**Hand-over after the customer visit: high-voltage standard servo**

The customer builds large off-road model cars and sells spares to club racers. Their present steering servos are weak, and die in wet weather. They want a position servo of standard size that runs straight from a two-cell lithium pack. They expect to take 10,000 a year.

**Performance at 8.4 V**
- Stall torque 3.43 N m, speed 460 degrees a second, travel 180 degrees.
- 1.1 N m held for the length of a race.
- No more than 0.6 degrees of free play at the output.
- It must survive a full stall against a 20 mm steering arm.

**What it fits**
- Chassis opening 42 x 21 mm, 30 mm deep below the mounting face. The end wall nearest the output shaft has a 10 mm wide notch for the lead.
- The shaft's tip may stand 20 mm above the mounting face.
- Standard mounting pattern: four 4.5 mm holes, open to the ends, on 49.5 x 10 mm. The shaft lies on the long centre line, 10.2 mm from the pattern's middle.
- Standard 25-tooth arms, 5.9 mm across, with a 4 mm deep socket and an M3 screw.
- Receiver supply of 5.0 to 8.4 V and pulses of 500 to 2500 microseconds, through a 300 mm lead with the usual three-way plug, 2.54 mm pitch.

**Conditions**
- Mud, spray and dust: IP54. Air up to 40 C.
- No more than 85 g with its lead.

**Service**
The customer's workshop wants to change worn moving parts with a screwdriver, without unsoldering anything. They asked to see the layout opened for service, with whatever closes it laid beside it. All ratings are for the closed servo.

**Cost**
Our works cost has to stay under 35 dollars, or they will keep buying what they have.

# The design

## What a stall does inside a 42 x 21 mm hole

The steering arm sees 3.43 / 0.020 = 172 N at stall. The output has to turn at 460 degrees a second, or 77 rpm. A small motor that fits beside the position sensor runs at about 30,000 rpm, so the reduction is near 390 : 1. The three hard points are the room for that reduction, the tooth forces at its slow end, and the motor's heat during a race.

## Folding the reduction onto two pins

| Choice | Taken | Alternative | Why it loses |
|---|---|---|---|
| Motor | brushed coreless, 17 x 17 mm | brushless | needs a three-phase bridge and rotor sensing, against the 35 dollar aim |
| Stages | four spur stages | three | 7.3 : 1 each; a 10-tooth pinion of module 0.3 then needs a 73-tooth wheel, 21.9 mm at the pitch circle, wider than the opening |
| Axes | gears 1 and 3 on one pin, gear 2 on another above the motor | all axes in a row | centres of 3 x 9.3 + 11.4 = 39.3 mm, plus half a motor and half an output wheel, make over 56 mm |
| Body | aluminium middle, nylon ends | all nylon | a poor path for the motor's heat |
| Alignment of cover | milled skirt on the deck's milled edge, 0.01 mm a side | the case screws | 2 mm screws in 2.2 mm holes let the cover shift 0.1 mm |

The stages are 9:53, 10:52, 11:50 and 15:42, or 390 : 1. The first three have module 0.3 and the last 0.4. A module of 0.25 would allow 63 teeth on the first wheel, but our finest hob is 0.3.

Folding puts the short pin right above the motor pinion. A hollow tower on the deck bridges that pinion and carries the pin. The second wheel has a hollow hat that turns over the tower.

## Torque, from motor to arm

With an estimated train efficiency of 78 % and 0.11 N m of friction in the output's bronze bush, stall needs (3.43 + 0.11) / (390 x 0.78) = 11.6 mN m. The board limits the motor to 4.8 A, where it gives 12.5 mN m. Working back from the output without losses, the third gear carries 1.23 N m, the second 0.27 and the first 0.05.

The last mesh carries 3,430 / 8.4 = 408 N. The 15-tooth pinion's root sees about 408 / (4.8 x 0.4 x 0.29) = 730 MPa, which calls for case-hardened steel; that bears over 1,000. The 11-tooth pinion, with 163 / (2.3 x 0.3) = 236 MPa before the form factor against 408 / (4.8 x 0.4) = 212, sees about a tenth more. The bronze bush's friction adds up to 107 / 3,430 = 3 % to this and to the long pin's loads below, and all three parts bear that.

**Long pin.** It takes 408 N from the last mesh and 1,225 / 7.5 = 163 N from the one before, on the same side. Held at the middle of its length in each bush, 12.8 mm apart, it puts about 200 N into the deck and 370 N into the cover. It is 1.99 mm thick up to 0.5 mm below the top of the third gear's bore: 203 x 4.4 / 0.774 = 1,150 MPa at the third gear's lower edge. Its 1.5 mm tip in the cover's bush sees 368 x 1.0 / 0.331 = 1,110 MPa. Through-hardened bearing steel bears about 2,000. A 2.5 mm pin would leave only 0.1 mm under the first pinion's roots, which are 2.73 mm across.

**Output bearings.** The lower one sits inside the output wheel, close to the mesh, and takes 79 % of the 435 N normal tooth force. With the arm's load in its worst direction that makes 344 + 95 = 439 N. A 618/6, 6 x 13 x 3.5 mm, is rated 440 N. The upper one sees up to 91 + 266 = 357 N. A ball bearing of 6 x 10 x 2.5 mm is rated 220 N and may dent, so a greased bronze bush of that size takes its place: 357 / (6 x 2.5) = 24 MPa, where bronze bears about 40. A 618/6 there would have to clear the third wheel, so cover and shaft would grow by 1 mm, and the higher arm would still put 348 + 99 = 447 N on the lower bearing.

## Getting rid of 3 W

For 1.1 N m the motor draws 1.4 A through 8.4 / 5.4 = 1.56 ohm, a loss of 3 W. Its can sits in a 17.2 mm bore of the aluminium case, and a heat-conducting silicone paste fills the 0.1 mm gap. It never sets, since a motor glued into the case could not be changed.

## Reading the output angle

A potentiometer lies under the deck, and its flatted shaft rises through the lower bearing's boss. A sliding acetal block joins it to the output gear, so slight misalignment puts almost no side load on the shaft. The controller is to stop at 90 degrees each way. At 95 degrees a steel pin on the gear meets lugs in the cover.

## Pieces, materials and processes at 10,000 a year

| Piece | Material | Process and what it asks |
|---|---|---|
| Case | aluminium 6063-T6 | hollow extrusion, sawn, milled, anodised; openings run straight through |
| Deck, top cover | PA6-GF30 | moulded with draft; locating edges and the gears' seats then milled in one holding |
| Bottom cover | PA6-GF30 | moulded |
| Wheels, three pinions | 16MnCr5 | turned, hobbed, case-hardened; separate pieces, so the hob can run out |
| Motor pinion | 42CrMo4 | turned from tempered bar, hobbed |
| Output gear | 16MnCr5 | metal-injection moulded with its spline, turned, hobbed, hardened, ground |
| Long pin | 100Cr6 | turned, hardened, ground |
| Bushes | brass C360 | turned, knurled, reamed |
| Coupler | acetal | moulded |
| Grommet | NBR | moulded |
| Foam pad | foam | die-cut |
| Board | FR4 | etched, populated, varnished |

The spline ends blind at the seal's seat, so no hob can cut it, and we have no gear shaper. Moulding it into the blank settles that.

Motor, potentiometer, lower bearing, bronze bush, short pin, stop pin, screws, sealing rings and plugged lead are bought.

## Keeping mud out

Seven rings seal the body: one on the shaft, one at each end of the case and four under the screw heads. Their nominal squeeze runs from 12 % at the shaft to 25 % at the deck. The lead leaves low at the output end through a rubber grommet with an undersize slot, which also takes its pull. Two motor wires and three sensor wires have slack to lift the base by 15 mm.

## Building it and opening it again

1. Join each pinion to its wheel and lap the bores. Press the motor's pinion onto its shaft. Fit stop pin and lower bearing to the output gear.
2. Press the bushes into the deck, slide gear 1 in sideways under the tower, and slip in both pins.
3. Screw motor and potentiometer under the deck. Add coupler and gasket.
4. Fit gear 2, the output gear, gear 3, the greased bronze bush and the shaft's ring.
5. Fit the case, and stick the foam pad under the motor. Solder the wires to the board in the base, and press the base on.
6. Press the bushes into the top cover, fit it, and drive four M2 x 28 screws from below.

For service the screws and top cover come off, and the gears, pins and bearings come out in reverse order without touching a soldered joint. The motor, with its pressed-on pinion, and the potentiometer are wired to the board with solder, so changing either needs an iron. Their five wires must get plugs at the board, the motor's good for 4.8 A, and the potentiometer must be screwed in without glue. The plugs' room in the chamber has to be worked out, and so has a grip for the potentiometer, which could otherwise turn over half a degree each way in its pocket. I lay the servo out open, with cover and screws beside it. Open, it must not be loaded: the cover holds the upper bearing, the pins' upper ends and the stops.

## Check against the brief

| Target | Verdict |
|---|---|
| 3.43 N m stall | to be tested; 12.5 mN m x 390 x 0.78 = 3.8 N m, less the bronze bush's friction, about 0.1 x 357 x 3 = 107 N mm, leaves 3.7 N m, 8 % over the target, from which must come the faster winding |
| 460 degrees/s | missed: 30,000 rpm gives 462, with nothing left for drag; the motor needs a faster winding, rated 3.8 mN m and chosen once the drag is measured, which costs some of the stall torque in hand |
| 1.1 N m for a race | missed by 4 % on the estimates: 3.6 mN m x 390 x 0.78 = 1.09 N m, and the bronze bush, under 357 x 1.1 / 3.43 = 114 N, takes 0.1 x 114 x 3 = 34 N mm, which leaves 1.06 N m; the faster winding's 3.8 mN m would give 1.12, but makes (3.8 / 3.6)^2 = 1.11 times the heat in the same can, which the motor must bear in a race-long test at 40 C |
| 180 degree travel | met by the mechanism, with stops 5 degrees beyond each end; the controller's limits await the firmware |
| 0.6 degrees of play | to be tested; estimated 0.47 |
| Stall on a 20 mm arm | missed: the deck's boss sees 114 MPa against about 100, and the lower bearing 444 N against 440 N |
| Opening, 42 x 21 mm | met; body 40.7 x 20.4 mm, with the grommet's 7.6 mm flange in the notch |
| 30 mm below, 20 mm above | met; 26.7 and 17.2 mm |
| Mounting holes and shaft position | met, to the standard pattern; four open 4.5 mm holes on 49.5 x 10 mm, shaft on the long centre line, 10.2 mm from the middle |
| Arm | spline and thread met; 25 teeth on 5.9 mm, M3; clearance not shown: 4.1 mm of shaft above the collar, which leaves only 0.1 mm under an arm with a 4 mm socket; the tolerances of cover, gear and bearing have to be added up, and the splined end of the shaft lengthened if they can close that gap |
| Supply, pulses, lead | lead met, as bought, 300 mm with a three-way plug of 2.54 mm pitch; supply and pulses to be tested, since the firmware is still to be written |
| IP54, 40 C | to be tested |
| 85 g | met; 74 g |
| Service | met for gears, pins and bearings (the lower bearing comes with its gear); missed for the motor with its pinion and for the potentiometer, whose wires are soldered |
| 35 dollars | not costed, and the works cost at 10,000 a year has to be worked out before release; served by the brushed motor, moulded ends, plain pins and a single ball bearing |

The lower bearing has no reserve. In its worst case the bronze bush sees 266 - 91 = 175 N, and the friction of 0.1 x 175 x 3 = 53 N mm raises the lower bearing's 439 N to 444, 1 % over its rating. The 3.8 N m that the motor may reach would put 439 x 3.8 / 3.43 = 486 N on it, so the board's current limit is lowered from 4.8 A at the stall test until the servo stops at 3.43 N m. The deck's nylon boss under it is the next weak spot: I estimate a local peak near 88 MPa from the tooth force alone. With the arm's load in its worst direction that becomes 88 x 444 / 344 = 114 MPa, and damp nylon bears about 100. The boss has to become a metal insert, one more turned piece, put in before the deck is milled so that the bearing's seat stays true to the deck's edge; its hold in the deck has to be worked out. The lower bearing has to give way to one with a higher static rating, whose room inside the output wheel is still to be found. Both changes need a stall test, after which the lower bearing must still run smoothly. The model that follows lacks four changes, and each holds up its release: the faster winding, the stronger lower bearing, the metal insert, and the plugs with the unglued potentiometer.

design.py (build123d, millimetres) builds the pieces and their assembly, and ends with product, the parts list, where each made piece names the folder of its shop programs. Its other words: bodies: what moves as one, the first standing still; joins: how the copies of a body hold; joints: a tree, each at 0 in the pose drawn; couples: gears, screws, belts and cables; cables: drawn only; order: each copy with the way it comes from, and how far; show: about six seconds of the product at work; set: formed after fitting; beside: lies by the product; yearly: how many are made in a year; spec: the ratings, loads, sizes and flows of such a product; drives: what moves each axis. Part 1 of 2:

FILE: design.py
"""Standard-size high-voltage coreless servo, drawn open: its top cover and four case screws lie beside it.

It bears its torque, and is sealed, only when closed: the cover holds the upper bearing, both pins' upper ends and the stops.
"""

import math
from typing import NamedTuple

from build123d import *


class Gear(NamedTuple):
    module: float
    teeth: int
    shift: float
    backlash: float  # this gear's share
    topping: float = 0  # turned off the tip diameter

    @property
    def tip_d(self):
        return self.module * (self.teeth + 2 + 2 * self.shift) - self.topping

    @property
    def root_d(self):
        return self.module * (self.teeth - 2.5 + 2 * self.shift)


class Bearing(NamedTuple):
    bore: float
    d: float
    width: float
    inner_ring_d: float
    outer_ring_bore: float
    ball_d: float
    balls: int

    @property
    def track_r(self):
        return (self.bore + self.d) / 4


class Bush(NamedTuple):
    bore: float
    d: float
    width: float


class Screw(NamedTuple):
    d: float
    length: float
    head_d: float
    head_h: float
    point: float


CLOSED = False  # True draws the top cover and the case screws fitted
ASIDE_X, ASIDE_PITCH = -63, 3.4  # where the cover lies, with the screws head to tail under it

# Body and axes
LENGTH, WIDTH, CORNER_R = 40.7, 20.4, 0.8
SCREW_X, SCREW_Y = 17.6, 7.4
CORNERS = [(sx * SCREW_X, sy * SCREW_Y) for sx in (-1, 1) for sy in (-1, 1)]
OUTPUT_X, OUTPUT_CENTRES, PIN_CENTRES = 10.2, 11.4, 9.3
LONG_PIN_X = OUTPUT_X - OUTPUT_CENTRES
MOTOR_X = LONG_PIN_X - PIN_CENTRES  # the short pin stands right above the motor
TRAVEL, OUTPUT_ANGLE = 180, -15  # at mid-travel the stop pin points along +x
DRAFT, SIDE_DRAFT, BREAK, BEVEL, LEAD_IN, ROOT_R = 1, 0.5, 0.1, 0.2, 0.3, 0.3
PRESS, STEEL_PRESS, SLIP, PILOT_PLAY, PUSH_FIT, PLAY = 0.03, 0.01, 0.03, 0.01, 0.005, 0.1  # on the diameter

# Bottom cover
COVER_H, RELIEF, RELIEF_H = 5.2, 5, 0.9
COVER_FLOOR, FLOOR_R, POST_R = 1.1, 0.5, 2.9
SPIGOT_R, SPIGOT_H, LIP_R, LIP_H, LIP_T = 2.05, 0.7, 1.4, 1.15, 0.65  # the gasket lies on the spigot, round the lip
HEAD_SEAT_D, HEAD_SEAT_Z, RING_SEAT_D, RING_SEAT_H = 4.1, 1.7, 3.2, 0.4
NOTCH_W, NOTCH_Z, LEAD_Z = 5.6, 1.4, 2.8
LEDGE_X, LEDGE_W, LEDGE_Y = -9, 1, 7
PEGS, PEG_HOLE_D, PEG_PRESS, PEG_H, PEG_POST_D = [(11.6, -5.9), (11.6, 5.9)], 1.5, 0.06, 1.1, 2.4
COVER_CORD, SCREW_RING_BORE, SCREW_RING_CORD = 0.6, 1.9, 0.5

# Case
CASE_H = 17.5
RIM_Z = COVER_H + CASE_H
LOWER_RECESS_R, LOWER_RECESS_H, UPPER_RECESS_R, RECESS_H = 2.1, 1.2, 1.7, 1.4
CHANNEL_W, CHAMBER_X, CHAMBER_L, CHAMBER_W, THROAT_W, CUSP_R = 2.6, 3, 15, 15.8, 7, 0.5
MOTOR_BORE_D = 17.2  # a heat-conducting silicone paste that never sets fills the gap round the motor
CRUSH_D, CRUSH_X, CRUSH_Y = 1, 14, 5  # ribs that centre and hold deck and bottom cover in the case

# Deck; its heights count from its underside
DECK_Z = RIM_Z - RECESS_H
DECK_R, DECK_T, PAD_TOP, DECK_CORD, SCREW_HOLE_D = 1.6, 2.6, 3.8, 0.8, 2.2
MOTOR_PAD_X, OUTPUT_PAD_X, PAD_SLOPE, PAD_Y, MOTOR_BAY_R, OUTPUT_BAY_R = -13.4, 14.2, 12, 3.9, 8.5, 8
WELL_D, WELL_FLOOR, BOSS_D, BOSS_BLEND = 16.5, 2.3, 7.6, 1
BOSS_FLAT, JOURNAL_L, BUSH_RING_D, BUSH_FLOOR = 3.1, 2.8, 7.6, 0.4
MOTOR_SCREW_Y, MOTOR_SEAT_D, MOTOR_SEAT_Z, MOTOR_HOLE_D = 6.25, 3.4, 1.2, 1.8
TOWER_D, TOWER_H, TOWER_FLAT, TURRET_D = 7.2, 5, 2.7, 5.1
TUNNEL_D, TUNNEL_H, WINDOW_X, WINDOW_L, WINDOW_W = 4.2, 4.1, 0.9, 2, 7.6
POT_DROP, POT_WALL, POT_WALL_H = 0.9, 1.1, 3.9  # a pad takes the potentiometer's pilot, and the boss keeps its full floor
POT_SCREW_OFFSET, POT_BOSS_D, POT_PILOT_D, POT_PILOT_L = 7.6, 4.6, 1.7, 5.5
POT_SCREW_X, POT_BOSS_H = OUTPUT_X - POT_SCREW_OFFSET, 5.3  # the boss ends short, so that the screw clamps

# Gear train, 390 : 1, with 0.47 degrees of backlash at the output
MOTOR_PINION = Gear(0.3, 9, 0.45, 0.01, topping=0.1)
FIRST_WHEEL = Gear(0.3, 53, -0.45, 0.04)  # 63 teeth of module 0.25 are finer than the finest hob
FIRST_PINION = Gear(0.3, 10, 0.8, 0.015, topping=0.13)  # its shift leaves a rim round the long pin
SECOND_WHEEL = Gear(0.3, 52, -FIRST_PINION.shift, 0.015)
SECOND_PINION, THIRD_WHEEL = Gear(0.3, 11, 0.25, 0.008), Gear(0.3, 50, 0.25, 0.008)
THIRD_PINION, OUTPUT_WHEEL = Gear(0.4, 15, 0, 0.008), Gear(0.4, 42, 0, 0.008)
PRESSURE_ANGLE, PIN_D, PIN_SINK_D = 20, 1.5, 1.75
LONG_PIN_L, SHORT_PIN_L, END_PLAY = 15, 10, 0.2  # both pins slip into their bushes, between blind ends
LONG_PIN_D, NECK_R, LONG_SINK_D = 1.99, 1, 2.25  # below its tip the long pin is thicker, to bear the third gear at stall
FIRST_BORE_D, SECOND_BORE_D, THIRD_BORE_D = 2.01, 1.52, 2  # too fine to grind: reamed, and lapped once the gear is joined
BUSH_BORE_D, MOTOR_PINION_BORE_D = PIN_D + PUSH_FIT, PIN_D - STEEL_PRESS
BUSH_D, DECK_BUSH_BORE_D, DECK_BUSH_L, COVER_BUSH_L, BUSH_PROUD = 5, 2, 2.4, 3.6, 0.2  # the long pin's bushes
SOCKET_L, SOCKET_DRILL_D, SOCKET_DRILL_L = 2.3, 1.4, 2.8
SHORT_BUSH_D, SHORT_BUSH_L, NOSE_D, NOSE_L = 3, 1.9, 2.4, 0.5  # the nose stays outside the third wheel's reach
MOTOR_PINION_Z, MOTOR_PINION_L = 22.5, 2.5
LONG_PIN_Z = DECK_Z + BUSH_FLOOR
FIRST_Z = LONG_PIN_Z + DECK_BUSH_L
FIRST_WHEEL_T, FIRST_PINION_L = 0.8, 3.2
SECOND_Z, SECOND_WHEEL_T, SECOND_TEETH_L = 25.6, 1.2, 4.2
HAT_D, HAT_H, HAT_CHAMFER = 10.1, 5.4, 0.5
HAT_BORE_D, HAT_ROOF, THRUST_GAP = 8, 1.5, 0.1
SECOND_STUB_L = HAT_ROOF + THRUST_GAP
SECOND_PINION_Z = SECOND_Z + HAT_H - SECOND_STUB_L
TURRET_TOP = SECOND_PINION_Z - NOSE_L - DECK_Z
SHORT_PIN_Z = DECK_Z + TURRET_TOP - SHORT_BUSH_L
THIRD_PINION_Z = FIRST_Z + FIRST_PINION_L
THIRD_TEETH_L, THIRD_WHEEL_T = 5.6, 2.3
THIRD_Z = THIRD_PINION_Z + THIRD_TEETH_L
DISH_D, DISH_FLOOR_D, DISH_H, DISH_BLEND = 12.8, 11.2, 0.7, 0.6
THIRD_WEB = THIRD_WHEEL_T - DISH_H
NECK_TOP = THIRD_Z + THIRD_WEB + END_PLAY - LONG_PIN_Z  # the long pin's neck runs out at the face of the cover's bush
NECK_L = math.sqrt(NECK_R ** 2 - (NECK_R - (LONG_PIN_D - PIN_D) / 2) ** 2)
CROWN_D, CROWN_H, CROWN_SEAT_D, CROWN_NOTCH_W, CROWN_NOTCH_L = 6.3, 0.3, 6.5, 0.35, 0.45
FIRST_STUB_D, SECOND_STUB_D, THIRD_STUB_D = 3.4, 3.4, 6  # cropped teeth that key each pinion in its wheel
KEY_SHIFT, KEY_SINK_ANGLE = 0.05, 120  # the shift frees the flanks, so that only the cropped tips press

# Output gear; its heights count from the underside of its teeth
OUTPUT_Z, OUTPUT_FACE, OUTPUT_H, TIP_CHAMFER = 27.6, 4.8, 16.3, 0.15
HUB_D, HUB_TOP, SHAFT_RING_BORE, SHAFT_CORD = 6.4, 8.1, 5.8, 1.2
SPLINE_D, SPLINE_TEETH, SPLINE_L, SPLINE_CHAMFER = 5.9, 25, 4.2, 0.5  # the standard 25T servo spline
GROOVE_W, GROOVE_FLOOR, GROOVE_DEPTH = 0.6, 0.1, 0.4
HORN_THREAD_D, HORN_SINK_D = 3, 3.7  # M3 for the horn's screw
HORN_THREAD_L, HORN_DRILL_D, HORN_DRILL_L = 6, 2.5, 8
STOP_PIN_R, STOP_PIN_D, STOP_PIN_L, STOP_PIN_PROUD = 6.6, 2, 5, 2.8
STOP_HOLE_D = STOP_PIN_D + SLIP  # bonded: a hardened hole this fine cannot be ground for a press fit
STOP_HOLE_L = STOP_PIN_L - STOP_PIN_PROUD
UPPER_BEARING = Bush(6, 10, 2.5)  # bronze: a ball bearing of this size may dent at stall
LOWER_BEARING = Bearing(6, 13, 3.5, 8, 11, 2, 9)  # 618/6, which takes four fifths of the tooth force
BALL_PLAY, NAVE_D, NAVE_H, LOWER_SEAT_TOP = 0.01, 14.6, 0.8, 2.3
JOURNAL_D, JOURNAL_TOP = UPPER_BEARING.bore - PUSH_FIT, HUB_TOP + UPPER_BEARING.width + SHAFT_CORD  # the bush slips on by hand
DECK_JOURNAL_D, LOWER_SEAT_D = LOWER_BEARING.bore + PUSH_FIT, LOWER_BEARING.d - STEEL_PRESS
LOWER_BEARING_Z = OUTPUT_Z + LOWER_SEAT_TOP - LOWER_BEARING.width
BEARING_RELIEF_D, BEARING_RELIEF_H = 9.6, 0.2
POCKET_Z, POCKET_L, POCKET_W, POCKET_H = LOWER_SEAT_TOP + BEARING_RELIEF_H, 5.4, 3.4, 1.7
# The coupler slides along its pocket and, crosswise, along the potentiometer's flats
COUPLER_L, COUPLER_H, COUPLER_R, COUPLER_SLOT_H, COUPLER_RUB = 5, 2.3, 1, 1.6, 0.02
COUPLER_Z = OUTPUT_Z + POCKET_Z + POCKET_H - PLAY - COUPLER_H

# Top cover; its heights count from its rim, which squeezes the gasket onto the case as its posts land on the deck
BODY_H, GASKET_GAP = 39.5, 0.6
TOP_Z = RIM_Z + GASKET_GAP
ROOF_H, POST_Z = BODY_H - TOP_Z, DECK_Z + PAD_TOP - TOP_Z
SHOULDER_H, ROOF_R, ROOF_T, ROOF_SLOPE, COLLAR_D, COLLAR_H = 13.9, 7.8, 1.5, 12, 12, 0.3
EAR_Z, EAR_T, EAR_L, EAR_W, EAR_R = 3.4, 2.5, 54.4, 19, 1.5
EAR_HOLES, EAR_HOLE_D, EAR_SLOT_W = (49.5, 10), 4.5, 2.6  # the standard servo's mounting pattern
RIB_L, RIB_W, RIB_H, RIB_SLOPE = 5, 1.2, 1.6, 30
SKIRT_R = DECK_R + PILOT_PLAY  # skirt and deck are milled with their seats: this fit aligns them and carries the torque
BAY_R, BAY_X, WHEEL_ROOM_D, POST_THREAD_L, POST_DRILL_D, POST_DRILL_L = 9, -9.8, 18, 5.4, 1.6, 6.2
LONG_BOSS_D, SHORT_BOSS_D, SPINE_W, BRIDGE_W, CORING_R = 8.6, 6, 1.4, 5.6, 6.2
CEILING = SECOND_PINION_Z + SECOND_STUB_L + SECOND_TEETH_L + END_PLAY + NOSE_L - TOP_Z
COVER_BUSH_Z = THIRD_Z + THIRD_WEB + END_PLAY - TOP_Z
BUSH_SEATS = [(LONG_PIN_X, BUSH_D - PRESS, COVER_BUSH_Z + COVER_BUSH_L), (MOTOR_X, SHORT_BUSH_D - PRESS, CEILING + SHORT_BUSH_L)]
COVER_SEAT_D, COVER_SEAT_TOP = UPPER_BEARING.d + PILOT_PLAY, OUTPUT_Z + HUB_TOP + UPPER_BEARING.width + END_PLAY / 2 - TOP_Z
SEAL_BORE_D, SEAL_MOUTH_D, SEAL_LEAD_ANGLE, SHAFT_HOLE_D = 8.1, 8.5, 30, 6.3
SEAL_BORE_TOP = OUTPUT_Z + JOURNAL_TOP - TOP_Z
STOP_ANGLE, LUG_X, LUG_L, LUG_Y, LUG_Z = 95, 5.2, 3.8, 5.3, 9.6

# Motor and potentiometer
MOTOR_D, MOTOR_L, MOTOR_CAP_D, MOTOR_CAP_L = 17, 17, 14.4, 2.2
MOTOR_PILOT_D, MOTOR_PILOT_H, MOTOR_HOLES, MOTOR_THREAD_L, SHAFT_PLAY = 6, 0.8, 6, 2.6, 0.02
TAB_X, TAB_Y, TAB_Z, TAB_W, TAB_T = 8, 2.2, -16, 1, 0.3  # two solder lugs stand out sideways from the cap
POT_SIDE, POT_R, POT_H, POT_BUSH_D, POT_BUSH_H = 11, 1, 4.5, 5, 0.8
POT_SHAFT_D, POT_SHAFT_ROOT, POT_FLATS, POT_FLATS_L = 3, 3.5, 1.5, 2
POT_Z = DECK_Z - POT_DROP
POT_SHAFT_L = COUPLER_Z + COUPLER_SLOT_H - POT_Z
POT_LUG_X, POT_LUG_T, POT_LUG_W, POT_LUG_L, POT_LUG_PITCH = 4, 0.3, 1, 2.5, 2.5
WIRE_LOOP_X, WIRE_BEND_R, MOTOR_LOOP_R, MOTOR_LOOP_Y = 2.5, 2.3, 3.5, 6.2  # slack to lift the base by 15 mm

# Screws
MOTOR_SCREW = Screw(1.6, 3, 3.2, 1.3, 0.2)  # ISO 7045 M1.6
CASE_SCREW = Screw(2, 28, 4, 1.6, 0.25)  # M2 with the head of ISO 7045, longer than that standard lists
POT_SCREW = Screw(2, 5, 6, 1.4, 0.8)  # its washer head clamps the potentiometer's edge

# Board, lead and plug
BOARD_T, BOARD_W, BOARD_NOSE_X, BOARD_END_X, BOARD_R = 0.8, 15.4, -9.6, 14.2, 1
FOAM_T, FOAM_SQUEEZED, FOAM_D = 0.5, 0.35, 12
BOARD_Z = DECK_Z - MOTOR_L - FOAM_SQUEEZED  # its bare side; the parts face the cover
MOTOR_PADS, MOTOR_PAD_HOLE = [(6.6, side * 4.9) for side in (-1, 1)], 0.9
LEAD_PADS, LEAD_PAD_HOLE = [(12.5, k * 2.2) for k in (-1, 0, 1)], 1
POT_PADS, POT_PAD_HOLE = [(9.4, k * 1.5) for k in (-1, 0, 1)], 0.6
CORE_D, CORE_PITCH, WIRE_D, MOTOR_WIRE_D = 1.2, 1.25, 0.7, 1
GROMMET_W, GROMMET_FLANGE, GROMMET_SQUEEZE, GRIP_D, GRIP_WEB = 7.6, 0.8, 0.3, 1, 0.4
PLUG_L, PLUG_W, PLUG_T, PLUG_PITCH, PLUG_KEY, PLUG_SOCKET = 14, 7.9, 2.7, 2.54, 0.6, 1  # JR servo plug
LATCH_WINDOW = (3, 0.8, 1.6)
COIL_X, COIL_Y, COIL_R, COIL_PITCH, COIL_LIFT, COIL_EIGHTHS = 10, 29, 13, 1.4, 4, 21  # 300 mm of lead
LEAD_BEND_R, PLUG_X, PLUG_Y = 4.2, 9, 10.5

ON_FLOOR = (Align.CENTER, Align.CENTER, Align.MIN)
HANGING = (Align.CENTER, Align.CENTER, Align.MAX)
FROM_BELOW = Location((0, 0, 0), (180, 0, 0))


def polar(radius, angle):
    return radius * math.cos(math.radians(angle)), radius * math.sin(math.radians(angle))


def half_section(*points):
    """A closed outline of (radius, height) points, to be revolved about z."""
    with BuildSketch(Plane.XZ) as section:
        with BuildLine():
            Polyline(*points, close=True)
        make_face()
    return section.sketch


def rim(radius, z=0):
    """The outline that runs round the four case screws at that distance."""
    with BuildSketch(Plane.XY.offset(z)) as outline:
        RectangleRounded(2 * (SCREW_X + radius), 2 * (SCREW_Y + radius), radius)
    return outline.sketch


def tooth_spaces(gear):
    """The involute spaces of a gear whose first tooth lies on +x."""
    pressure = math.radians(PRESSURE_ANGLE)
    pitch_r = gear.module * gear.teeth / 2
    base_r, root_r, top_r = pitch_r * math.cos(pressure), gear.root_d / 2, gear.tip_d / 2 + 0.02
    width = gear.module * (math.pi / 2 - 2 * gear.shift * math.tan(pressure)) + gear.backlash

    def flank(radius, side):
        roll = math.acos(min(base_r / radius, 1))
        angle = width / (2 * pitch_r) + math.tan(roll) - roll - math.tan(pressure) + pressure
        return polar(radius, side * math.degrees(angle))

    start_r = max(base_r, root_r)
    with BuildSketch() as space:
        with BuildLine():
            for side in (-1, 1):
                ThreePointArc(*(flank(r, side) for r in (start_r, 0.6 * start_r + 0.4 * top_r, top_r)))
                if base_r > root_r:
                    Line(flank(root_r, side), flank(base_r, side))
            ThreePointArc(flank(root_r, -1), (root_r, 0), flank(root_r, 1))
            Polyline(flank(top_r, -1), (top_r + gear.module, 0), flank(top_r, 1))
        make_face()
    with BuildSketch() as spaces:
        with PolarLocations(0, gear.teeth, start_angle=180 / gear.teeth):
            add(space.sketch)
    return spaces.sketch


def spline_grooves():
    with BuildSketch(Plane.XY.offset(OUTPUT_H - SPLINE_L)) as grooves:
        with PolarLocations(SPLINE_D / 2 - GROOVE_DEPTH, SPLINE_TEETH, start_angle=180 / SPLINE_TEETH):
            Polygon((0, -GROOVE_FLOOR / 2), (GROOVE_DEPTH, -GROOVE_W / 2), (GROOVE_DEPTH + BREAK, 0), (GROOVE_DEPTH, GROOVE_W / 2),
                    (0, GROOVE_FLOOR / 2), align=None)
    return grooves.sketch


def key_hole(pinion, stub_d):
    """The hole that takes a pinion's cropped teeth: tight on their tips, just free on their flanks and roots."""
    with BuildSketch() as hole:
        Circle((stub_d - STEEL_PRESS) / 2)
        add(tooth_spaces(pinion._replace(shift=pinion.shift + KEY_SHIFT)), mode=Mode.SUBTRACT)
    return hole.sketch


def crush_ribs(recess_r, height, tip_h):
    """Eight ribs, a little proud of that recess of the case, which stand on z = 0 and taper to their tips."""
    rib_r = recess_r + PLAY / 2 - CRUSH_D / 2
    with BuildPart() as ribs:
        for x, y in ((CRUSH_X, SCREW_Y + rib_r), (SCREW_X + rib_r, CRUSH_Y)):
            with GridLocations(2 * x, 2 * y, 2, 2):
                Cylinder(CRUSH_D / 2, height - tip_h, align=ON_FLOOR)
                with Locations((0, 0, height - tip_h)):
                    Cone(CRUSH_D / 2, BREAK, tip_h, align=ON_FLOOR)
    return ribs.part


def case_void(motor_bore_d):
    """Motor bore, potentiometer chamber and the four screw channels that open into them."""
    with BuildSketch() as void:
        with Locations((CHAMBER_X, 0)):
            Rectangle(CHAMBER_L, CHAMBER_W, align=(Align.MIN, Align.CENTER))
        with Locations((MOTOR_X, 0)):
            Circle(motor_bore_d / 2)
            Rectangle(OUTPUT_X - MOTOR_X, THROAT_W, align=(Align.MIN, Align.CENTER))
        for x, y in CORNERS:
            SlotCenterPoint((x - math.copysign(CHANNEL_W, x), y - math.copysign(CHANNEL_W, y)), (x, y), CHANNEL_W)
        corners = [v for v in void.vertices() if min(math.dist((v.X, v.Y), c) for c in CORNERS) > CHANNEL_W / 2 + PRESS]
        fillet(corners, CUSP_R)
    return void.sketch


def cover_room(z):
    """The inside of the bottom cover, between its four screw posts."""
    with BuildSketch(Plane.XY.offset(z)) as room:
        add(rim(LIP_R - LIP_T))
        with Locations(*CORNERS):
            Circle(POST_R, mode=Mode.SUBTRACT)
        fillet(room.vertices(), LIP_T)
    return room.sketch


def cover_notch():
    """The floor of the notch that holds the grommet."""
    with BuildSketch(Plane.XY.offset(NOTCH_Z)) as notch:
        with Locations((LENGTH / 2, 0)):
            Rectangle(2 * POST_R, NOTCH_W)
    return notch.sketch


def board_outline():
    with BuildSketch() as outline:
        with BuildLine():
            half = BOARD_W / 2
            FilletPolyline((BOARD_NOSE_X, -half), (BOARD_END_X, -half), (BOARD_END_X, half), (BOARD_NOSE_X, half), radius=BOARD_R)
            ThreePointArc((BOARD_NOSE_X, half), (BOARD_NOSE_X - half, 0), (BOARD_NOSE_X, -half))
        make_face()
    return outline.sketch


def make_case():
    with BuildPart() as case:
        with BuildSketch():
            RectangleRounded(LENGTH, WIDTH, CORNER_R)
        extrude(amount=CASE_H)
        extrude(rim(LOWER_RECESS_R), LOWER_RECESS_H, mode=Mode.SUBTRACT)
        extrude(rim(UPPER_RECESS_R, CASE_H), -RECESS_H, mode=Mode.SUBTRACT)
        ends = case.faces().filter_by(Plane.XY).sort_by(Axis.Z)
        chamfer(ends[0].edges() + ends[-1].edges(), BREAK)
        extrude(case_void(MOTOR_BORE_D), CASE_H, mode=Mode.SUBTRACT)
    return case.part


def make_bottom_cover():
    with BuildPart() as cover:
        with BuildSketch(Plane.XY.offset(COVER_H)):
            RectangleRounded(LENGTH, WIDTH, CORNER_R)
        extrude(amount=-COVER_H, taper=SIDE_DRAFT)
        chamfer(cover.faces().sort_by(Axis.Z)[0].edges(), BEVEL)
        with BuildSketch():
            with GridLocations(LENGTH, WIDTH, 2, 2):
                RectangleRounded(2 * RELIEF, 2 * RELIEF, CORNER_R)
        extrude(amount=RELIEF_H, taper=3 * DRAFT, mode=Mode.SUBTRACT)
        # Spigot in the case, and the lip that keeps the gasket inside the spigot's edge
        extrude(rim(SPIGOT_R, COVER_H), SPIGOT_H, taper=SIDE_DRAFT)
        chamfer(cover.faces().sort_by(Axis.Z)[-1].edges(), BREAK)
        with Locations((0, 0, COVER_H)):
            add(crush_ribs(LOWER_RECESS_R, SPIGOT_H, BEVEL))
        extrude(rim(LIP_R, COVER_H), LIP_H, taper=SIDE_DRAFT)
        extrude(cover_room(COVER_H + LIP_H), COVER_FLOOR - COVER_H - LIP_H, taper=DRAFT, mode=Mode.SUBTRACT)
        fillet(cover.edges().filter_by_position(Axis.Z, COVER_FLOOR - PRESS, COVER_FLOOR + PRESS), FLOOR_R)
        # Two ledges and two posts carry the board, and the posts' pegs hold it
        with BuildSketch(Plane.XY.offset(COVER_FLOOR)):
            with Locations((LEDGE_X, 0)):
                with GridLocations(0, 2 * (LEDGE_Y + LEDGE_W), 1, 2):
                    Rectangle(LEDGE_W, 2 * LEDGE_W)
            with Locations(*PEGS):
                Circle(PEG_POST_D / 2)
        extrude(amount=BOARD_Z - BOARD_T - COVER_FLOOR, taper=DRAFT)
        with Locations(*[(x, y, BOARD_Z - BOARD_T) for x, y in PEGS]):
            Cylinder((PEG_HOLE_D + PEG_PRESS) / 2, PEG_H, align=ON_FLOOR)
        peg_top = BOARD_Z - BOARD_T + PEG_H
        chamfer(cover.edges().filter_by_position(Axis.Z, peg_top - PRESS, peg_top + PRESS), LEAD_IN)
        extrude(cover_notch(), COVER_H, taper=-DRAFT, mode=Mode.SUBTRACT)
        with Locations(*CORNERS):
            Cylinder(HEAD_SEAT_D / 2, HEAD_SEAT_Z, align=ON_FLOOR, mode=Mode.SUBTRACT)
            Cylinder(RING_SEAT_D / 2, HEAD_SEAT_Z + RING_SEAT_H, align=ON_FLOOR, mode=Mode.SUBTRACT)
            Cylinder(SCREW_HOLE_D / 2, COVER_H + LIP_H, align=ON_FLOOR, mode=Mode.SUBTRACT)
    return cover.part


def make_deck(stock=0, screw_hole_d=SCREW_HOLE_D):
    """With stock on the diameter and smaller holes, it is the moulding before it is milled."""
    boss_top, edge_r, bevel = LOWER_BEARING_Z - DECK_Z, DECK_R + stock / 2, BEVEL + stock / 2
    with BuildPart() as deck:
        extrude(rim(DECK_R, RECESS_H), -RECESS_H, taper=SIDE_DRAFT)
        chamfer(deck.faces().sort_by(Axis.Z)[0].edges(), BEVEL)
        with Locations(inverted(0, 0, RECESS_H)):
            add(crush_ribs(UPPER_RECESS_R, RECESS_H, RECESS_H / 2))
        # Above the case its edge is the top cover's pilot
        extrude(rim(edge_r, RECESS_H), PAD_TOP - RECESS_H)
        chamfer(deck.faces().sort_by(Axis.Z)[-1].edges(), bevel)
        # The gear bay leaves two corner pads at the motor end and a curved wall at the output end; its floor has a bevelled edge
        with BuildSketch(Plane.XY.offset(DECK_T - bevel)):
            Rectangle(-MOTOR_PAD_X, WIDTH, align=(Align.MAX, Align.CENTER))
        extrude(amount=PAD_TOP, taper=-PAD_SLOPE, mode=Mode.SUBTRACT)
        with BuildSketch(Plane.XY.offset(DECK_T - bevel)):
            Rectangle(OUTPUT_PAD_X, WIDTH, align=(Align.MIN, Align.CENTER))
            with Locations((MOTOR_X, 0)):
                Circle(MOTOR_BAY_R)
                Rectangle(WIDTH, 2 * PAD_Y)
            with Locations((OUTPUT_X, 0)):
                Circle(OUTPUT_BAY_R)
        extrude(amount=PAD_TOP, taper=-DRAFT, mode=Mode.SUBTRACT)
        extrude(rim(edge_r, DECK_T - bevel), bevel, taper=45)
        # Boss for the lower bearing, with a flat that lets the first wheel slide in
        with BuildSketch(Plane.XY.offset(DECK_T)):
            with Locations((OUTPUT_X, 0)):
                Circle(BOSS_D / 2)
        extrude(amount=boss_top - DECK_T, taper=DRAFT)
        fillet(deck.edges(Select.LAST).sort_by(Axis.Z)[0], BOSS_BLEND)
        with Locations((OUTPUT_X, 0, boss_top)):
            Cylinder((DECK_JOURNAL_D + stock) / 2, JOURNAL_L, align=ON_FLOOR)
        chamfer(deck.faces().sort_by(Axis.Z)[-1].edges(), LEAD_IN + stock / 2)
        with BuildSketch(Plane.XY.offset(DECK_T)):
            with Locations((OUTPUT_X - BOSS_FLAT, 0)):
                Rectangle(BOSS_FLAT, BOSS_D, align=(Align.MAX, Align.CENTER))
        extrude(amount=boss_top + JOURNAL_L, taper=-SIDE_DRAFT, mode=Mode.SUBTRACT)
        # Well under the first wheel, round the long pin's bush
        with BuildSketch(Plane.XY.offset(WELL_FLOOR)):
            with Locations((LONG_PIN_X, 0)):
                Circle(WELL_D / 2)
                Circle(BUSH_RING_D / 2, mode=Mode.SUBTRACT)
        extrude(amount=DECK_T - WELL_FLOOR, mode=Mode.SUBTRACT)
        # Tower that bridges the motor pinion and carries the short pin
        with BuildSketch(Plane.XY.offset(WELL_FLOOR)):
            with Locations((MOTOR_X, 0)):
                Circle(TOWER_D / 2)
            split(bisect_by=Plane.YZ.offset(MOTOR_X + TOWER_FLAT), keep=Keep.BOTTOM)
        extrude(amount=TOWER_H - WELL_FLOOR, taper=DRAFT)
        with BuildSketch(Plane.XY.offset(TOWER_H)):
            with Locations((MOTOR_X, 0)):
                Circle(TURRET_D / 2)
        extrude(amount=TURRET_TOP - TOWER_H, taper=DRAFT)
        # Underside: potentiometer pocket with its screw boss
        with BuildSketch():
            with Locations((OUTPUT_X, 0)):
                RectangleRounded(POT_SIDE + 2 * POT_WALL, POT_SIDE + 2 * POT_WALL, POT_R + POT_WALL)
        extrude(amount=-POT_WALL_H, taper=DRAFT)
        with BuildSketch():
            with Locations((POT_SCREW_X, 0)):
                Circle(POT_BOSS_D / 2)
        extrude(amount=-POT_BOSS_H, taper=DRAFT)
        with BuildSketch(Plane.XY.offset(-POT_DROP)):
            with Locations((OUTPUT_X, 0)):
                RectangleRounded(POT_SIDE + PLAY, POT_SIDE + PLAY, POT_R)
        extrude(amount=-POT_H, taper=-DRAFT, mode=Mode.SUBTRACT)
        with Locations(*CORNERS):
            Cylinder(screw_hole_d / 2, PAD_TOP, align=ON_FLOOR, mode=Mode.SUBTRACT)
        with Locations((POT_SCREW_X, 0, -POT_DROP - POT_H)):
            Cylinder(POT_PILOT_D / 2, POT_PILOT_L, align=ON_FLOOR, mode=Mode.SUBTRACT)
        with Locations((OUTPUT_X, 0)):
            Cylinder((POT_BUSH_D + PLAY) / 2, POT_DROP, align=HANGING, mode=Mode.SUBTRACT)
            Cone(POT_SHAFT_D / 2 + LEAD_IN, POT_SHAFT_D / 2 + BEVEL, boss_top + JOURNAL_L, align=ON_FLOOR, mode=Mode.SUBTRACT)
        # Blind seats for the bushes; each pin stands on its seat's floor
        for x, bush_d, floor in ((LONG_PIN_X, BUSH_D, LONG_PIN_Z), (MOTOR_X, SHORT_BUSH_D, SHORT_PIN_Z)):
            with Locations((x, 0, floor - DECK_Z + 2 * stock)):
                Cylinder((bush_d - PRESS - stock) / 2, TURRET_TOP, align=ON_FLOOR, mode=Mode.SUBTRACT)
        with Locations((MOTOR_X, 0)):
            Cylinder((MOTOR_PILOT_D + PILOT_PLAY - stock) / 2, MOTOR_PILOT_H + PLAY, align=ON_FLOOR, mode=Mode.SUBTRACT)
            Cone(TUNNEL_D / 2, TUNNEL_D / 2 - PLAY, TUNNEL_H, align=ON_FLOOR, mode=Mode.SUBTRACT)
            with GridLocations(0, 2 * MOTOR_SCREW_Y, 1, 2):
                Cylinder(MOTOR_HOLE_D / 2, DECK_T, align=ON_FLOOR, mode=Mode.SUBTRACT)
                with Locations((0, 0, MOTOR_SEAT_Z)):
                    Cylinder(MOTOR_SEAT_D / 2, DECK_T, align=ON_FLOOR, mode=Mode.SUBTRACT)
        extrude(deck_window(), TUNNEL_H, taper=DRAFT, mode=Mode.SUBTRACT)
    return deck.part


def deck_window():
    """The opening in the tower through which the first wheel meets the motor pinion."""
    with BuildSketch() as window:
        with Locations((MOTOR_X + WINDOW_X, 0)):
            Rectangle(WINDOW_L, WINDOW_W, align=(Align.MIN, Align.CENTER))
    return window.sketch


def train_slot(from_x, radius, z):
    """The outline that runs at that distance round the centre line, from there to the output."""
    with BuildSketch(Plane.XY.offset(z)) as slot:
        with Locations(((from_x + OUTPUT_X) / 2, 0)):
            SlotCenterToCenter(OUTPUT_X - from_x, 2 * radius)
    return slot.sketch


def make_top_cover(stock=0):
    """With stock on the diameter, it is the moulding before its skirt and seats are milled and its posts are tapped."""
    skirt_r, room_r, seat_r, seal_r = SKIRT_R - stock / 2, (WHEEL_ROOM_D - stock) / 2, (COVER_SEAT_D - stock) / 2, (SEAL_BORE_D - stock) / 2
    lead_in, seal_lead = LEAD_IN + stock / 2, (SEAL_MOUTH_D / 2 - seal_r) / math.tan(math.radians(SEAL_LEAD_ANGLE))
    with BuildPart() as cover:
        with BuildSketch(Plane.XY.offset(EAR_Z)) as girth:
            RectangleRounded(LENGTH, WIDTH, CORNER_R)
        extrude(amount=-EAR_Z, taper=SIDE_DRAFT)
        extrude(girth.sketch, SHOULDER_H - EAR_Z, taper=SIDE_DRAFT)
        chamfer(cover.faces().sort_by(Axis.Z)[-1].edges(), LEAD_IN)
        extrude(train_slot(MOTOR_X, ROOF_R, SHOULDER_H), ROOF_H - SHOULDER_H, taper=ROOF_SLOPE)
        fillet(cover.faces().sort_by(Axis.Z)[-1].edges(), FLOOR_R)
        with Locations((OUTPUT_X, 0, ROOF_H)):
            Cone(COLLAR_D / 2, COLLAR_D / 2 - COLLAR_H, COLLAR_H, align=ON_FLOOR)
        # Two ears with open holes, each with a rib
        with BuildSketch(Plane.XY.offset(EAR_Z)):
            RectangleRounded(EAR_L, EAR_W, EAR_R)
            with GridLocations(*EAR_HOLES, 2, 2):
                Circle(EAR_HOLE_D / 2, mode=Mode.SUBTRACT)
            with GridLocations(EAR_L, EAR_HOLES[1], 2, 2):
                Rectangle(EAR_HOLE_D, EAR_SLOT_W, mode=Mode.SUBTRACT)
        extrude(amount=EAR_T)
        with BuildSketch(Plane.XZ):
            with Locations((0, EAR_Z + EAR_T)):
                Trapezoid(LENGTH + 2 * RIB_L, RIB_H, RIB_SLOPE, align=(Align.CENTER, Align.MIN))
        extrude(amount=RIB_W / 2, both=True)
        # Skirt that fits the deck, and the gear bay, which leaves four corner posts
        extrude(rim(skirt_r), POST_Z, mode=Mode.SUBTRACT)
        extrude(rim(SKIRT_R + BEVEL), BEVEL + stock / 2, taper=45, mode=Mode.SUBTRACT)
        extrude(train_slot(BAY_X, BAY_R, 0), CEILING, taper=SIDE_DRAFT, mode=Mode.SUBTRACT)
        # Room for the output wheel, straight and true to the bearing's seat, with a lead-in on the two posts beside it
        with Locations((OUTPUT_X, 0, POST_Z)):
            Cylinder(room_r, LUG_Z - POST_Z, align=ON_FLOOR, mode=Mode.SUBTRACT)
        with BuildPart(mode=Mode.SUBTRACT):
            with Locations((OUTPUT_X, 0, POST_Z)):
                Cone(WHEEL_ROOM_D / 2 + BEVEL, room_r, BEVEL + stock / 2, align=ON_FLOOR)
            extrude(rim(SKIRT_R - BEVEL), LUG_Z, mode=Mode.INTERSECT)
        # The roof is cored out round two pin bosses; a spine ties them to the bearing's seat, and a cross rib takes the long pin's load
        with BuildSketch(Plane.XY.offset(CEILING)) as coring:
            add(train_slot(MOTOR_X, CORING_R, 0))
            with Locations((OUTPUT_X, 0)):
                Rectangle(2 * CORING_R + SPINE_W, WIDTH, mode=Mode.SUBTRACT)
                Rectangle(OUTPUT_CENTRES, BRIDGE_W, align=(Align.MAX, Align.CENTER), mode=Mode.SUBTRACT)
            with Locations((LONG_PIN_X, 0)):
                Circle(LONG_BOSS_D / 2, mode=Mode.SUBTRACT)
                Rectangle(SPINE_W, WIDTH, mode=Mode.SUBTRACT)
                Rectangle(PIN_CENTRES, SPINE_W, align=(Align.MAX, Align.CENTER), mode=Mode.SUBTRACT)
            with Locations((MOTOR_X, 0)):
                Circle(SHORT_BOSS_D / 2, mode=Mode.SUBTRACT)
            fillet([v for v in coring.vertices() if v.X > MOTOR_X + PLAY], FLOOR_R)
        extrude(amount=ROOF_H - ROOF_T - CEILING, mode=Mode.SUBTRACT)
        with Locations((LONG_PIN_X, 0, CEILING)):
            Cylinder(LONG_BOSS_D / 2 - BREAK, CEILING - COVER_BUSH_Z - BUSH_PROUD, align=HANGING)
        # Two lugs, each with a seat for the stop pin
        with BuildSketch(Plane.XY.offset(LUG_Z)):
            with Locations((LUG_X, LUG_Y)):
                RectangleRounded(LUG_L, BAY_R + FLOOR_R - LUG_Y, LEAD_IN, align=(Align.MIN, Align.MIN))
            with Locations((OUTPUT_X, 0)):
                with Locations(polar(STOP_PIN_R, STOP_ANGLE)):
                    Circle(STOP_PIN_D / 2, mode=Mode.SUBTRACT)
            mirror(about=Plane.XZ)
        extrude(amount=CEILING - LUG_Z)
        # Bearing's seat and seal's bore, each with its lead-in, and the shaft's hole
        with Locations((OUTPUT_X, 0, CEILING)):
            Cone(seat_r + lead_in, seat_r, lead_in, align=ON_FLOOR, mode=Mode.SUBTRACT)
            for radius, top in ((seat_r, COVER_SEAT_TOP), (seal_r, SEAL_BORE_TOP), (SHAFT_HOLE_D / 2, ROOF_H + COLLAR_H)):
                Cylinder(radius, top - CEILING, align=ON_FLOOR, mode=Mode.SUBTRACT)
        with Locations((OUTPUT_X, 0, COVER_SEAT_TOP)):
            Cone(SEAL_MOUTH_D / 2, seal_r, seal_lead, align=ON_FLOOR, mode=Mode.SUBTRACT)
        for x, seat_d, floor in BUSH_SEATS:
            with Locations((x, 0, floor)):
                Cylinder((seat_d - stock) / 2, COVER_BUSH_L, align=HANGING, mode=Mode.SUBTRACT)
        if not stock:
            with Locations(*[(x, y, POST_Z) for x, y in CORNERS]):
                Cylinder(CASE_SCREW.d / 2, POST_THREAD_L, align=ON_FLOOR, mode=Mode.SUBTRACT)
                Cylinder(POST_DRILL_D / 2, POST_DRILL_L, align=ON_FLOOR, mode=Mode.SUBTRACT)
    return cover.part


def make_grommet():
    """Its origin lies under the lead, in the cover's outer face. The notch and the case's rim squeeze its neck."""
    wall, neck_w = LENGTH / 2 - SCREW_X - LIP_R + LIP_T, NOTCH_W + 2 * GROMMET_SQUEEZE
    with BuildPart() as grommet:
        with Locations((0, 0, NOTCH_Z - GROMMET_SQUEEZE)):
            Box(wall + PLAY, neck_w, COVER_H - NOTCH_Z + 2 * GROMMET_SQUEEZE, align=(Align.MAX, Align.CENTER, Align.MIN))
        # It carries the cover's spigot and lip across the notch
        with Locations((-wall, 0, NOTCH_Z)):
            for thickness, height in ((SPIGOT_R - LIP_R + LIP_T, SPIGOT_H), (LIP_T, LIP_H)):
                Box(thickness, neck_w, COVER_H + height - NOTCH_Z, align=(Align.MIN, Align.CENTER, Align.MIN))
        with BuildSketch(Plane.XY.offset(COVER_FLOOR)):
            with Locations((GROMMET_FLANGE / 2, 0), (-wall - PLAY - GROMMET_FLANGE / 2, 0)):
                RectangleRounded(GROMMET_FLANGE, GROMMET_W, LEAD_IN)
        extrude(amount=COVER_H - COVER_FLOOR - PLAY)
        extrude(lead_slot(), 2 * wall, both=True, mode=Mode.SUBTRACT)
    return grommet.part


def lead_slot():
    """The flat lead's three-lobed section, undersize, so that the rubber seals it and takes its pull."""
    with BuildSketch(Plane.YZ) as slot:
        with Locations((0, LEAD_Z)):
            Rectangle(2 * CORE_PITCH, GRIP_WEB)
            with GridLocations(CORE_PITCH, 0, 3, 1):
                Circle(GRIP_D / 2)
    return slot.sketch


def pinion_section(gear, stub_d, stub_l, teeth_l):
    """A pinion standing on its stub."""
    stub_r, tip_r, top = stub_d / 2, gear.tip_d / 2, stub_l + teeth_l
    return half_section((0, 0), (stub_r - BREAK, 0), (stub_r, BREAK), (stub_r, stub_l), (tip_r, stub_l),
                        (tip_r, top - BREAK), (tip_r - BREAK, top), (0, top))


def pin_hole(bore_d, length, sink_d=PIN_SINK_D):
    """A pin's hole, countersunk at both ends."""
    bore_r, sink_r = bore_d / 2, sink_d / 2
    sink = sink_r - bore_r
    return half_section((0, 0), (sink_r, 0), (bore_r, sink), (bore_r, length - sink), (sink_r, length), (0, length))


def key_sink(stub_d, top):
    """The countersink that leads a pinion's stub into its wheel."""
    sink_r = stub_d / 2 + BREAK
    return half_section((0, top), (sink_r, top), (0, top - sink_r / math.tan(math.radians(KEY_SINK_ANGLE / 2))))


def make_motor_pinion():
    with BuildPart() as pinion:
        Cylinder(MOTOR_PINION.tip_d / 2, MOTOR_PINION_L, align=ON_FLOOR)
        chamfer(pinion.edges().filter_by(GeomType.CIRCLE).sort_by(Axis.Z)[-1], BEVEL)
        extrude(tooth_spaces(MOTOR_PINION), MOTOR_PINION_L, mode=Mode.SUBTRACT)
        revolve(pin_hole(MOTOR_PINION_BORE_D, MOTOR_PINION_L), Axis.Z, mode=Mode.SUBTRACT)
    return pinion.part


def make_first_wheel():
    with BuildPart() as wheel:
        Cylinder(FIRST_WHEEL.tip_d / 2, FIRST_WHEEL_T, align=ON_FLOOR)
        extrude(tooth_spaces(FIRST_WHEEL), FIRST_WHEEL_T, mode=Mode.SUBTRACT)
        revolve(key_sink(FIRST_STUB_D, FIRST_WHEEL_T), Axis.Z, mode=Mode.SUBTRACT)
        extrude(key_hole(FIRST_PINION, FIRST_STUB_D), FIRST_WHEEL_T, mode=Mode.SUBTRACT)
    return wheel.part


def make_first_pinion():
    with BuildPart() as pinion:
        revolve(pinion_section(FIRST_PINION, FIRST_STUB_D, FIRST_WHEEL_T, FIRST_PINION_L - FIRST_WHEEL_T), Axis.Z)
        extrude(tooth_spaces(FIRST_PINION), FIRST_PINION_L, mode=Mode.SUBTRACT)
        revolve(pin_hole(FIRST_BORE_D, FIRST_PINION_L, LONG_SINK_D), Axis.Z, mode=Mode.SUBTRACT)
    return pinion.part


def make_second_wheel():
    with BuildPart() as wheel:
        Cylinder(SECOND_WHEEL.tip_d / 2, SECOND_WHEEL_T, align=ON_FLOOR)
        Cylinder(HAT_D / 2, HAT_H, align=ON_FLOOR)
        chamfer(wheel.faces().sort_by(Axis.Z)[-1].edges(), HAT_CHAMFER)
        fillet(wheel.edges().filter_by_position(Axis.Z, SECOND_WHEEL_T, SECOND_WHEEL_T).sort_by(SortBy.LENGTH)[0], ROOT_R)
        Cylinder(HAT_BORE_D / 2, HAT_H - HAT_ROOF, align=ON_FLOOR, mode=Mode.SUBTRACT)
        extrude(tooth_spaces(SECOND_WHEEL), SECOND_WHEEL_T, mode=Mode.SUBTRACT)
        revolve(key_sink(SECOND_STUB_D, HAT_H), Axis.Z, mode=Mode.SUBTRACT)
        extrude(key_hole(SECOND_PINION, SECOND_STUB_D), HAT_H, mode=Mode.SUBTRACT)
    return wheel.part


def make_second_pinion():
    with BuildPart() as pinion:
        revolve(pinion_section(SECOND_PINION, SECOND_STUB_D, SECOND_STUB_L, SECOND_TEETH_L), Axis.Z)
        extrude(tooth_spaces(SECOND_PINION), SECOND_STUB_L + SECOND_TEETH_L, mode=Mode.SUBTRACT)
        revolve(pin_hole(SECOND_BORE_D, SECOND_STUB_L + SECOND_TEETH_L), Axis.Z, mode=Mode.SUBTRACT)
    return pinion.part

def make_third_wheel():
    with BuildPart() as wheel:
        Cylinder(THIRD_WHEEL.tip_d / 2, THIRD_WHEEL_T, align=ON_FLOOR)
        chamfer(wheel.faces().sort_by(Axis.Z)[-1].edges(), TIP_CHAMFER)
        with Locations((0, 0, THIRD_WEB)):
            Cone(DISH_FLOOR_D / 2, DISH_D / 2, DISH_H, align=ON_FLOOR, mode=Mode.SUBTRACT)
            fillet(wheel.edges().filter_by_position(Axis.Z, THIRD_WEB - PRESS, THIRD_WEB + PRESS), DISH_BLEND)
            Cylinder(CROWN_SEAT_D / 2, CROWN_H, align=HANGING, mode=Mode.SUBTRACT)
        extrude(tooth_spaces(THIRD_WHEEL), THIRD_WHEEL_T, mode=Mode.SUBTRACT)
        extrude(key_hole(THIRD_PINION, THIRD_STUB_D), THIRD_WHEEL_T, mode=Mode.SUBTRACT)
    return wheel.part


def third_pinion_body(stub_l):
    with BuildPart() as pinion:
        Cylinder(THIRD_PINION.tip_d / 2, THIRD_TEETH_L, align=ON_FLOOR)
        chamfer(pinion.faces().sort_by(Axis.Z)[0].edges(), BREAK)
        Cylinder(THIRD_STUB_D / 2, THIRD_TEETH_L + stub_l, align=ON_FLOOR)
        extrude(tooth_spaces(THIRD_PINION), THIRD_TEETH_L + stub_l, mode=Mode.SUBTRACT)
    return pinion.part


def third_pinion_blank(stub_l):
    with BuildPart() as pinion:
        add(third_pinion_body(stub_l))
        with Locations(FROM_BELOW):
            CounterSinkHole(THIRD_BORE_D / 2, LONG_SINK_D / 2, counter_sink_angle=90)
    return pinion.part


def make_third_pinion():
    """Its stub is staked over into a notched crown, flush with the wheel's dish."""
    with BuildPart() as pinion:
        add(third_pinion_body(THIRD_WEB - CROWN_H))
        with BuildSketch(Plane.XY.offset(THIRD_TEETH_L + THIRD_WEB - CROWN_H)):
            Circle(CROWN_D / 2)
            with PolarLocations(CROWN_D / 2, THIRD_PINION.teeth, start_angle=180 / THIRD_PINION.teeth):
                SlotOverall(2 * CROWN_NOTCH_L, CROWN_NOTCH_W, mode=Mode.SUBTRACT)
        extrude(amount=CROWN_H)
        with Locations(FROM_BELOW):
            CounterSinkHole(THIRD_BORE_D / 2, LONG_SINK_D / 2, counter_sink_angle=90)
    return pinion.part


def make_output_gear():
    with BuildPart() as gear:
        Cylinder(OUTPUT_WHEEL.tip_d / 2, OUTPUT_FACE, align=ON_FLOOR)
        chamfer(gear.edges().filter_by(GeomType.CIRCLE), TIP_CHAMFER)
        Cylinder(NAVE_D / 2, NAVE_H, align=HANGING)
        Cylinder(HUB_D / 2, HUB_TOP, align=ON_FLOOR)
        Cylinder(JOURNAL_D / 2, JOURNAL_TOP, align=ON_FLOOR)
        with Locations((0, 0, JOURNAL_TOP)):
            Cone(JOURNAL_D / 2, SPLINE_D / 2, LEAD_IN, align=ON_FLOOR)
        Cylinder(SPLINE_D / 2, OUTPUT_H, align=ON_FLOOR)
        chamfer(gear.faces().sort_by(Axis.Z)[-1].edges(), SPLINE_CHAMFER)
        fillet(gear.edges().filter_by_position(Axis.Z, OUTPUT_FACE, OUTPUT_FACE).sort_by(SortBy.LENGTH)[0], ROOT_R)
        with Locations((0, 0, OUTPUT_H)):
            CounterSinkHole(HORN_THREAD_D / 2, HORN_SINK_D / 2, HORN_THREAD_L, 90)
            Hole(HORN_DRILL_D / 2, HORN_DRILL_L)
        # Seat for the lower bearing and pocket for the coupler
        with Locations((0, 0, -NAVE_H)):
            Cylinder(LOWER_SEAT_D / 2, NAVE_H + LOWER_SEAT_TOP, align=ON_FLOOR, mode=Mode.SUBTRACT)
        chamfer(gear.faces().sort_by(Axis.Z)[0].inner_wires()[0].edges(), LEAD_IN)
        Cylinder(BEARING_RELIEF_D / 2, POCKET_Z, align=ON_FLOOR, mode=Mode.SUBTRACT)
        with BuildSketch(Plane.XY.offset(POCKET_Z)):
            RectangleRounded(POCKET_L, POCKET_W, COUPLER_R)
        extrude(amount=POCKET_H, mode=Mode.SUBTRACT)
        with Locations((STOP_PIN_R, 0, OUTPUT_FACE)):
            Hole(STOP_HOLE_D / 2, STOP_HOLE_L)
        extrude(tooth_spaces(OUTPUT_WHEEL), OUTPUT_FACE, mode=Mode.SUBTRACT)
        extrude(spline_grooves(), SPLINE_L, mode=Mode.SUBTRACT)
    return gear.part


def make_long_pin():
    """Thick through the deck's bush and both gears; a radius blends it into the tip that enters the cover's bush."""
    body_r, tip_r = LONG_PIN_D / 2, PIN_D / 2
    with BuildPart() as pin:
        with BuildSketch(Plane.XZ):
            with BuildLine():
                RadiusArc((body_r, NECK_TOP - NECK_L), (tip_r, NECK_TOP), NECK_R)
                Polyline((tip_r, NECK_TOP), (tip_r, LONG_PIN_L), (0, LONG_PIN_L), (0, 0), (body_r, 0), (body_r, NECK_TOP - NECK_L))
            make_face()
        revolve(axis=Axis.Z)
        chamfer(pin.faces().sort_by(Axis.Z)[0].edges(), LEAD_IN)
        chamfer(pin.faces().sort_by(Axis.Z)[-1].edges(), TIP_CHAMFER)
    return pin.part


def make_deck_bush():
    """Knurled, and pressed to the floor of its seat; its top is the first gear's thrust face."""
    with BuildPart() as bush:
        Cylinder(BUSH_D / 2, DECK_BUSH_L, align=ON_FLOOR)
        chamfer(bush.faces().sort_by(Axis.Z)[0].edges(), BEVEL)
        revolve(pin_hole(DECK_BUSH_BORE_D, DECK_BUSH_L, LONG_SINK_D), Axis.Z, mode=Mode.SUBTRACT)
    return bush.part


def make_cover_bush():
    """Knurled, and pressed to the floor of its seat; its blind socket keeps the long pin in, and its face the third gear."""
    with BuildPart() as bush:
        Cylinder(BUSH_D / 2, COVER_BUSH_L, align=ON_FLOOR)
        chamfer(bush.faces().sort_by(Axis.Z)[-1].edges(), BEVEL)
        with Locations(FROM_BELOW):
            CounterSinkHole(BUSH_BORE_D / 2, PIN_SINK_D / 2, SOCKET_L, 90)
            Hole(SOCKET_DRILL_D / 2, SOCKET_DRILL_L)
    return bush.part


def make_short_pin_bush():
    """Knurled, and pressed to the floor of its seat; its nose is the second gear's thrust face."""
    with BuildPart() as bush:
        Cylinder(SHORT_BUSH_D / 2, SHORT_BUSH_L, align=ON_FLOOR)
        chamfer(bush.faces().sort_by(Axis.Z)[0].edges(), BEVEL)
        Cylinder(NOSE_D / 2, SHORT_BUSH_L + NOSE_L, align=ON_FLOOR)
        revolve(pin_hole(BUSH_BORE_D, SHORT_BUSH_L + NOSE_L), Axis.Z, mode=Mode.SUBTRACT)
    return bush.part


def make_output_bush():
    """The shaft turns in it; the cover's seat holds it still, since friction there acts at 5 mm and the shaft's at 3."""
    with BuildPart() as bush:
        Cylinder(UPPER_BEARING.d / 2, UPPER_BEARING.width, align=ON_FLOOR)
        Hole((UPPER_BEARING.bore + PILOT_PLAY) / 2)
        chamfer(bush.edges().filter_by(GeomType.CIRCLE), BREAK)
    return bush.part


def make_coupler():
    """An Oldham block: it rubs on the pocket's sides and on the flats, so it floats without backlash."""
    with BuildPart() as coupler:
        with BuildSketch():
            RectangleRounded(COUPLER_L, POCKET_W + COUPLER_RUB, COUPLER_R)
        extrude(amount=COUPLER_H)
        chamfer(coupler.faces().sort_by(Axis.Z)[-1].edges(), LEAD_IN)
        Box(POT_FLATS - COUPLER_RUB, COUPLER_L, COUPLER_SLOT_H, align=ON_FLOOR, mode=Mode.SUBTRACT)
        with BuildSketch(Plane.XZ):
            Trapezoid(POT_FLATS - COUPLER_RUB + 2 * LEAD_IN, LEAD_IN, 45, align=(Align.CENTER, Align.MIN))
        extrude(amount=POCKET_W, both=True, mode=Mode.SUBTRACT)
    return coupler.part


def make_foam_pad():
    with BuildPart() as pad:
        Cylinder(FOAM_D / 2, FOAM_T, align=ON_FLOOR)
    return pad.part


def make_board():
    with BuildPart() as board:
        extrude(board_outline(), BOARD_T)
        for pads, hole_d in ((MOTOR_PADS, MOTOR_PAD_HOLE), (LEAD_PADS, LEAD_PAD_HOLE), (POT_PADS, POT_PAD_HOLE), (PEGS, PEG_HOLE_D)):
            with Locations(*pads):
                Hole(hole_d / 2)
    return board.part


def make_motor_can():
    with BuildPart() as can:
        Cylinder(MOTOR_D / 2, MOTOR_L - MOTOR_CAP_L, align=HANGING)
        chamfer(can.edges().filter_by(GeomType.CIRCLE), LEAD_IN)
        Cylinder(MOTOR_CAP_D / 2, MOTOR_L, align=HANGING)
        Cylinder(MOTOR_PILOT_D / 2, MOTOR_PILOT_H, align=ON_FLOOR)
        chamfer(can.faces().sort_by(Axis.Z)[-1].edges(), BEVEL)
        with Locations((0, -TAB_Y, TAB_Z), (0, TAB_Y, TAB_Z)):
            Box(TAB_X, TAB_W, TAB_T, align=(Align.MIN, Align.CENTER, Align.CENTER))
        with PolarLocations(MOTOR_SCREW_Y, MOTOR_HOLES, start_angle=90):
            Hole(MOTOR_SCREW.d / 2, MOTOR_THREAD_L)
        Hole((PIN_D + SHAFT_PLAY) / 2, MOTOR_L - MOTOR_CAP_L)
    return can.part


def make_motor_rotor():
    with BuildPart() as rotor:
        Cylinder(PIN_D / 2, MOTOR_L - MOTOR_CAP_L, align=HANGING)
        Cylinder(PIN_D / 2, MOTOR_PINION_Z + MOTOR_PINION_L - DECK_Z, align=ON_FLOOR)
        chamfer(rotor.faces().sort_by(Axis.Z)[-1].edges(), BREAK)
    return rotor.part


def make_pot_body():
    with BuildPart() as body:
        with BuildSketch():
            RectangleRounded(POT_SIDE, POT_SIDE, POT_R)
        extrude(amount=-POT_H)
        Cylinder(POT_BUSH_D / 2, POT_BUSH_H, align=ON_FLOOR)
        with Locations((POT_LUG_X, 0, -POT_H)):
            with GridLocations(0, POT_LUG_PITCH, 1, 3):
                Box(POT_LUG_T, POT_LUG_W, POT_LUG_L, align=HANGING)
        Hole((POT_SHAFT_D + SHAFT_PLAY) / 2, POT_SHAFT_ROOT)
    return body.part


def make_pot_shaft():
    with BuildPart() as shaft:
        Cylinder(POT_SHAFT_D / 2, POT_SHAFT_ROOT, align=HANGING)
        Cylinder(POT_SHAFT_D / 2, POT_SHAFT_L - POT_FLATS_L, align=ON_FLOOR)
        with BuildSketch(Plane.XY.offset(POT_SHAFT_L - POT_FLATS_L)):
            Circle(POT_SHAFT_D / 2)
            Rectangle(POT_FLATS, 2 * POT_SHAFT_D, mode=Mode.INTERSECT)
        extrude(amount=POT_FLATS_L)
        chamfer(shaft.faces().sort_by(Axis.Z)[-1].edges(), BEVEL)
    return shaft.part


def make_inner_ring(size):
    """With its balls and cage."""
    with BuildPart() as ring:
        Cylinder(size.inner_ring_d / 2, size.width, align=ON_FLOOR)
        Hole(size.bore / 2)
        chamfer(ring.edges().filter_by(GeomType.CIRCLE).sort_by(SortBy.RADIUS)[:2], BREAK)
        with BuildSketch(Plane.XZ):
            with Locations((size.track_r, size.width / 2 + size.ball_d / 3)):
                Rectangle(size.ball_d / 3, size.ball_d / 4)
        revolve(axis=Axis.Z)
        with Locations((0, 0, size.width / 2)):
            with PolarLocations(size.track_r, size.balls, start_angle=10):
                Sphere(size.ball_d / 2)
    return ring.part


def make_outer_ring(size):
    with BuildPart() as ring:
        Cylinder(size.d / 2, size.width, align=ON_FLOOR)
        chamfer(ring.edges().filter_by(GeomType.CIRCLE), BREAK)
        Hole(size.outer_ring_bore / 2)
        with Locations((0, 0, size.width / 2)):
            Torus(size.track_r, (size.ball_d + BALL_PLAY) / 2, mode=Mode.SUBTRACT)
    return ring.part


def make_pin(d, length):
    with BuildPart() as pin:
        Cylinder(d / 2, length, align=ON_FLOOR)
        chamfer(pin.edges().filter_by(GeomType.CIRCLE), d / 10)
    return pin.part


def make_screw(size):
    """A pan head with a cross recess."""
    d, length, head_d, head_h, point = size
    with BuildPart() as screw:
        revolve(half_section((0, -length), (d / 2 - point, -length), (d / 2, point - length), (d / 2, 0),
                             (head_d / 2, 0), (head_d / 2, head_h), (0, head_h)), Axis.Z)
        fillet(screw.faces().sort_by(Axis.Z)[-1].edges(), 0.55 * head_h)
        with BuildSketch(Plane.XY.offset(head_h)):
            for angle in (0, 90):
                Rectangle(d, d / 4, angle)
        extrude(amount=-0.6 * head_h, mode=Mode.SUBTRACT)
    return screw.part


def make_o_ring(seat_d, cord):
    with BuildPart() as ring:
        Torus((seat_d + cord) / 2, cord / 2)
    return ring.part
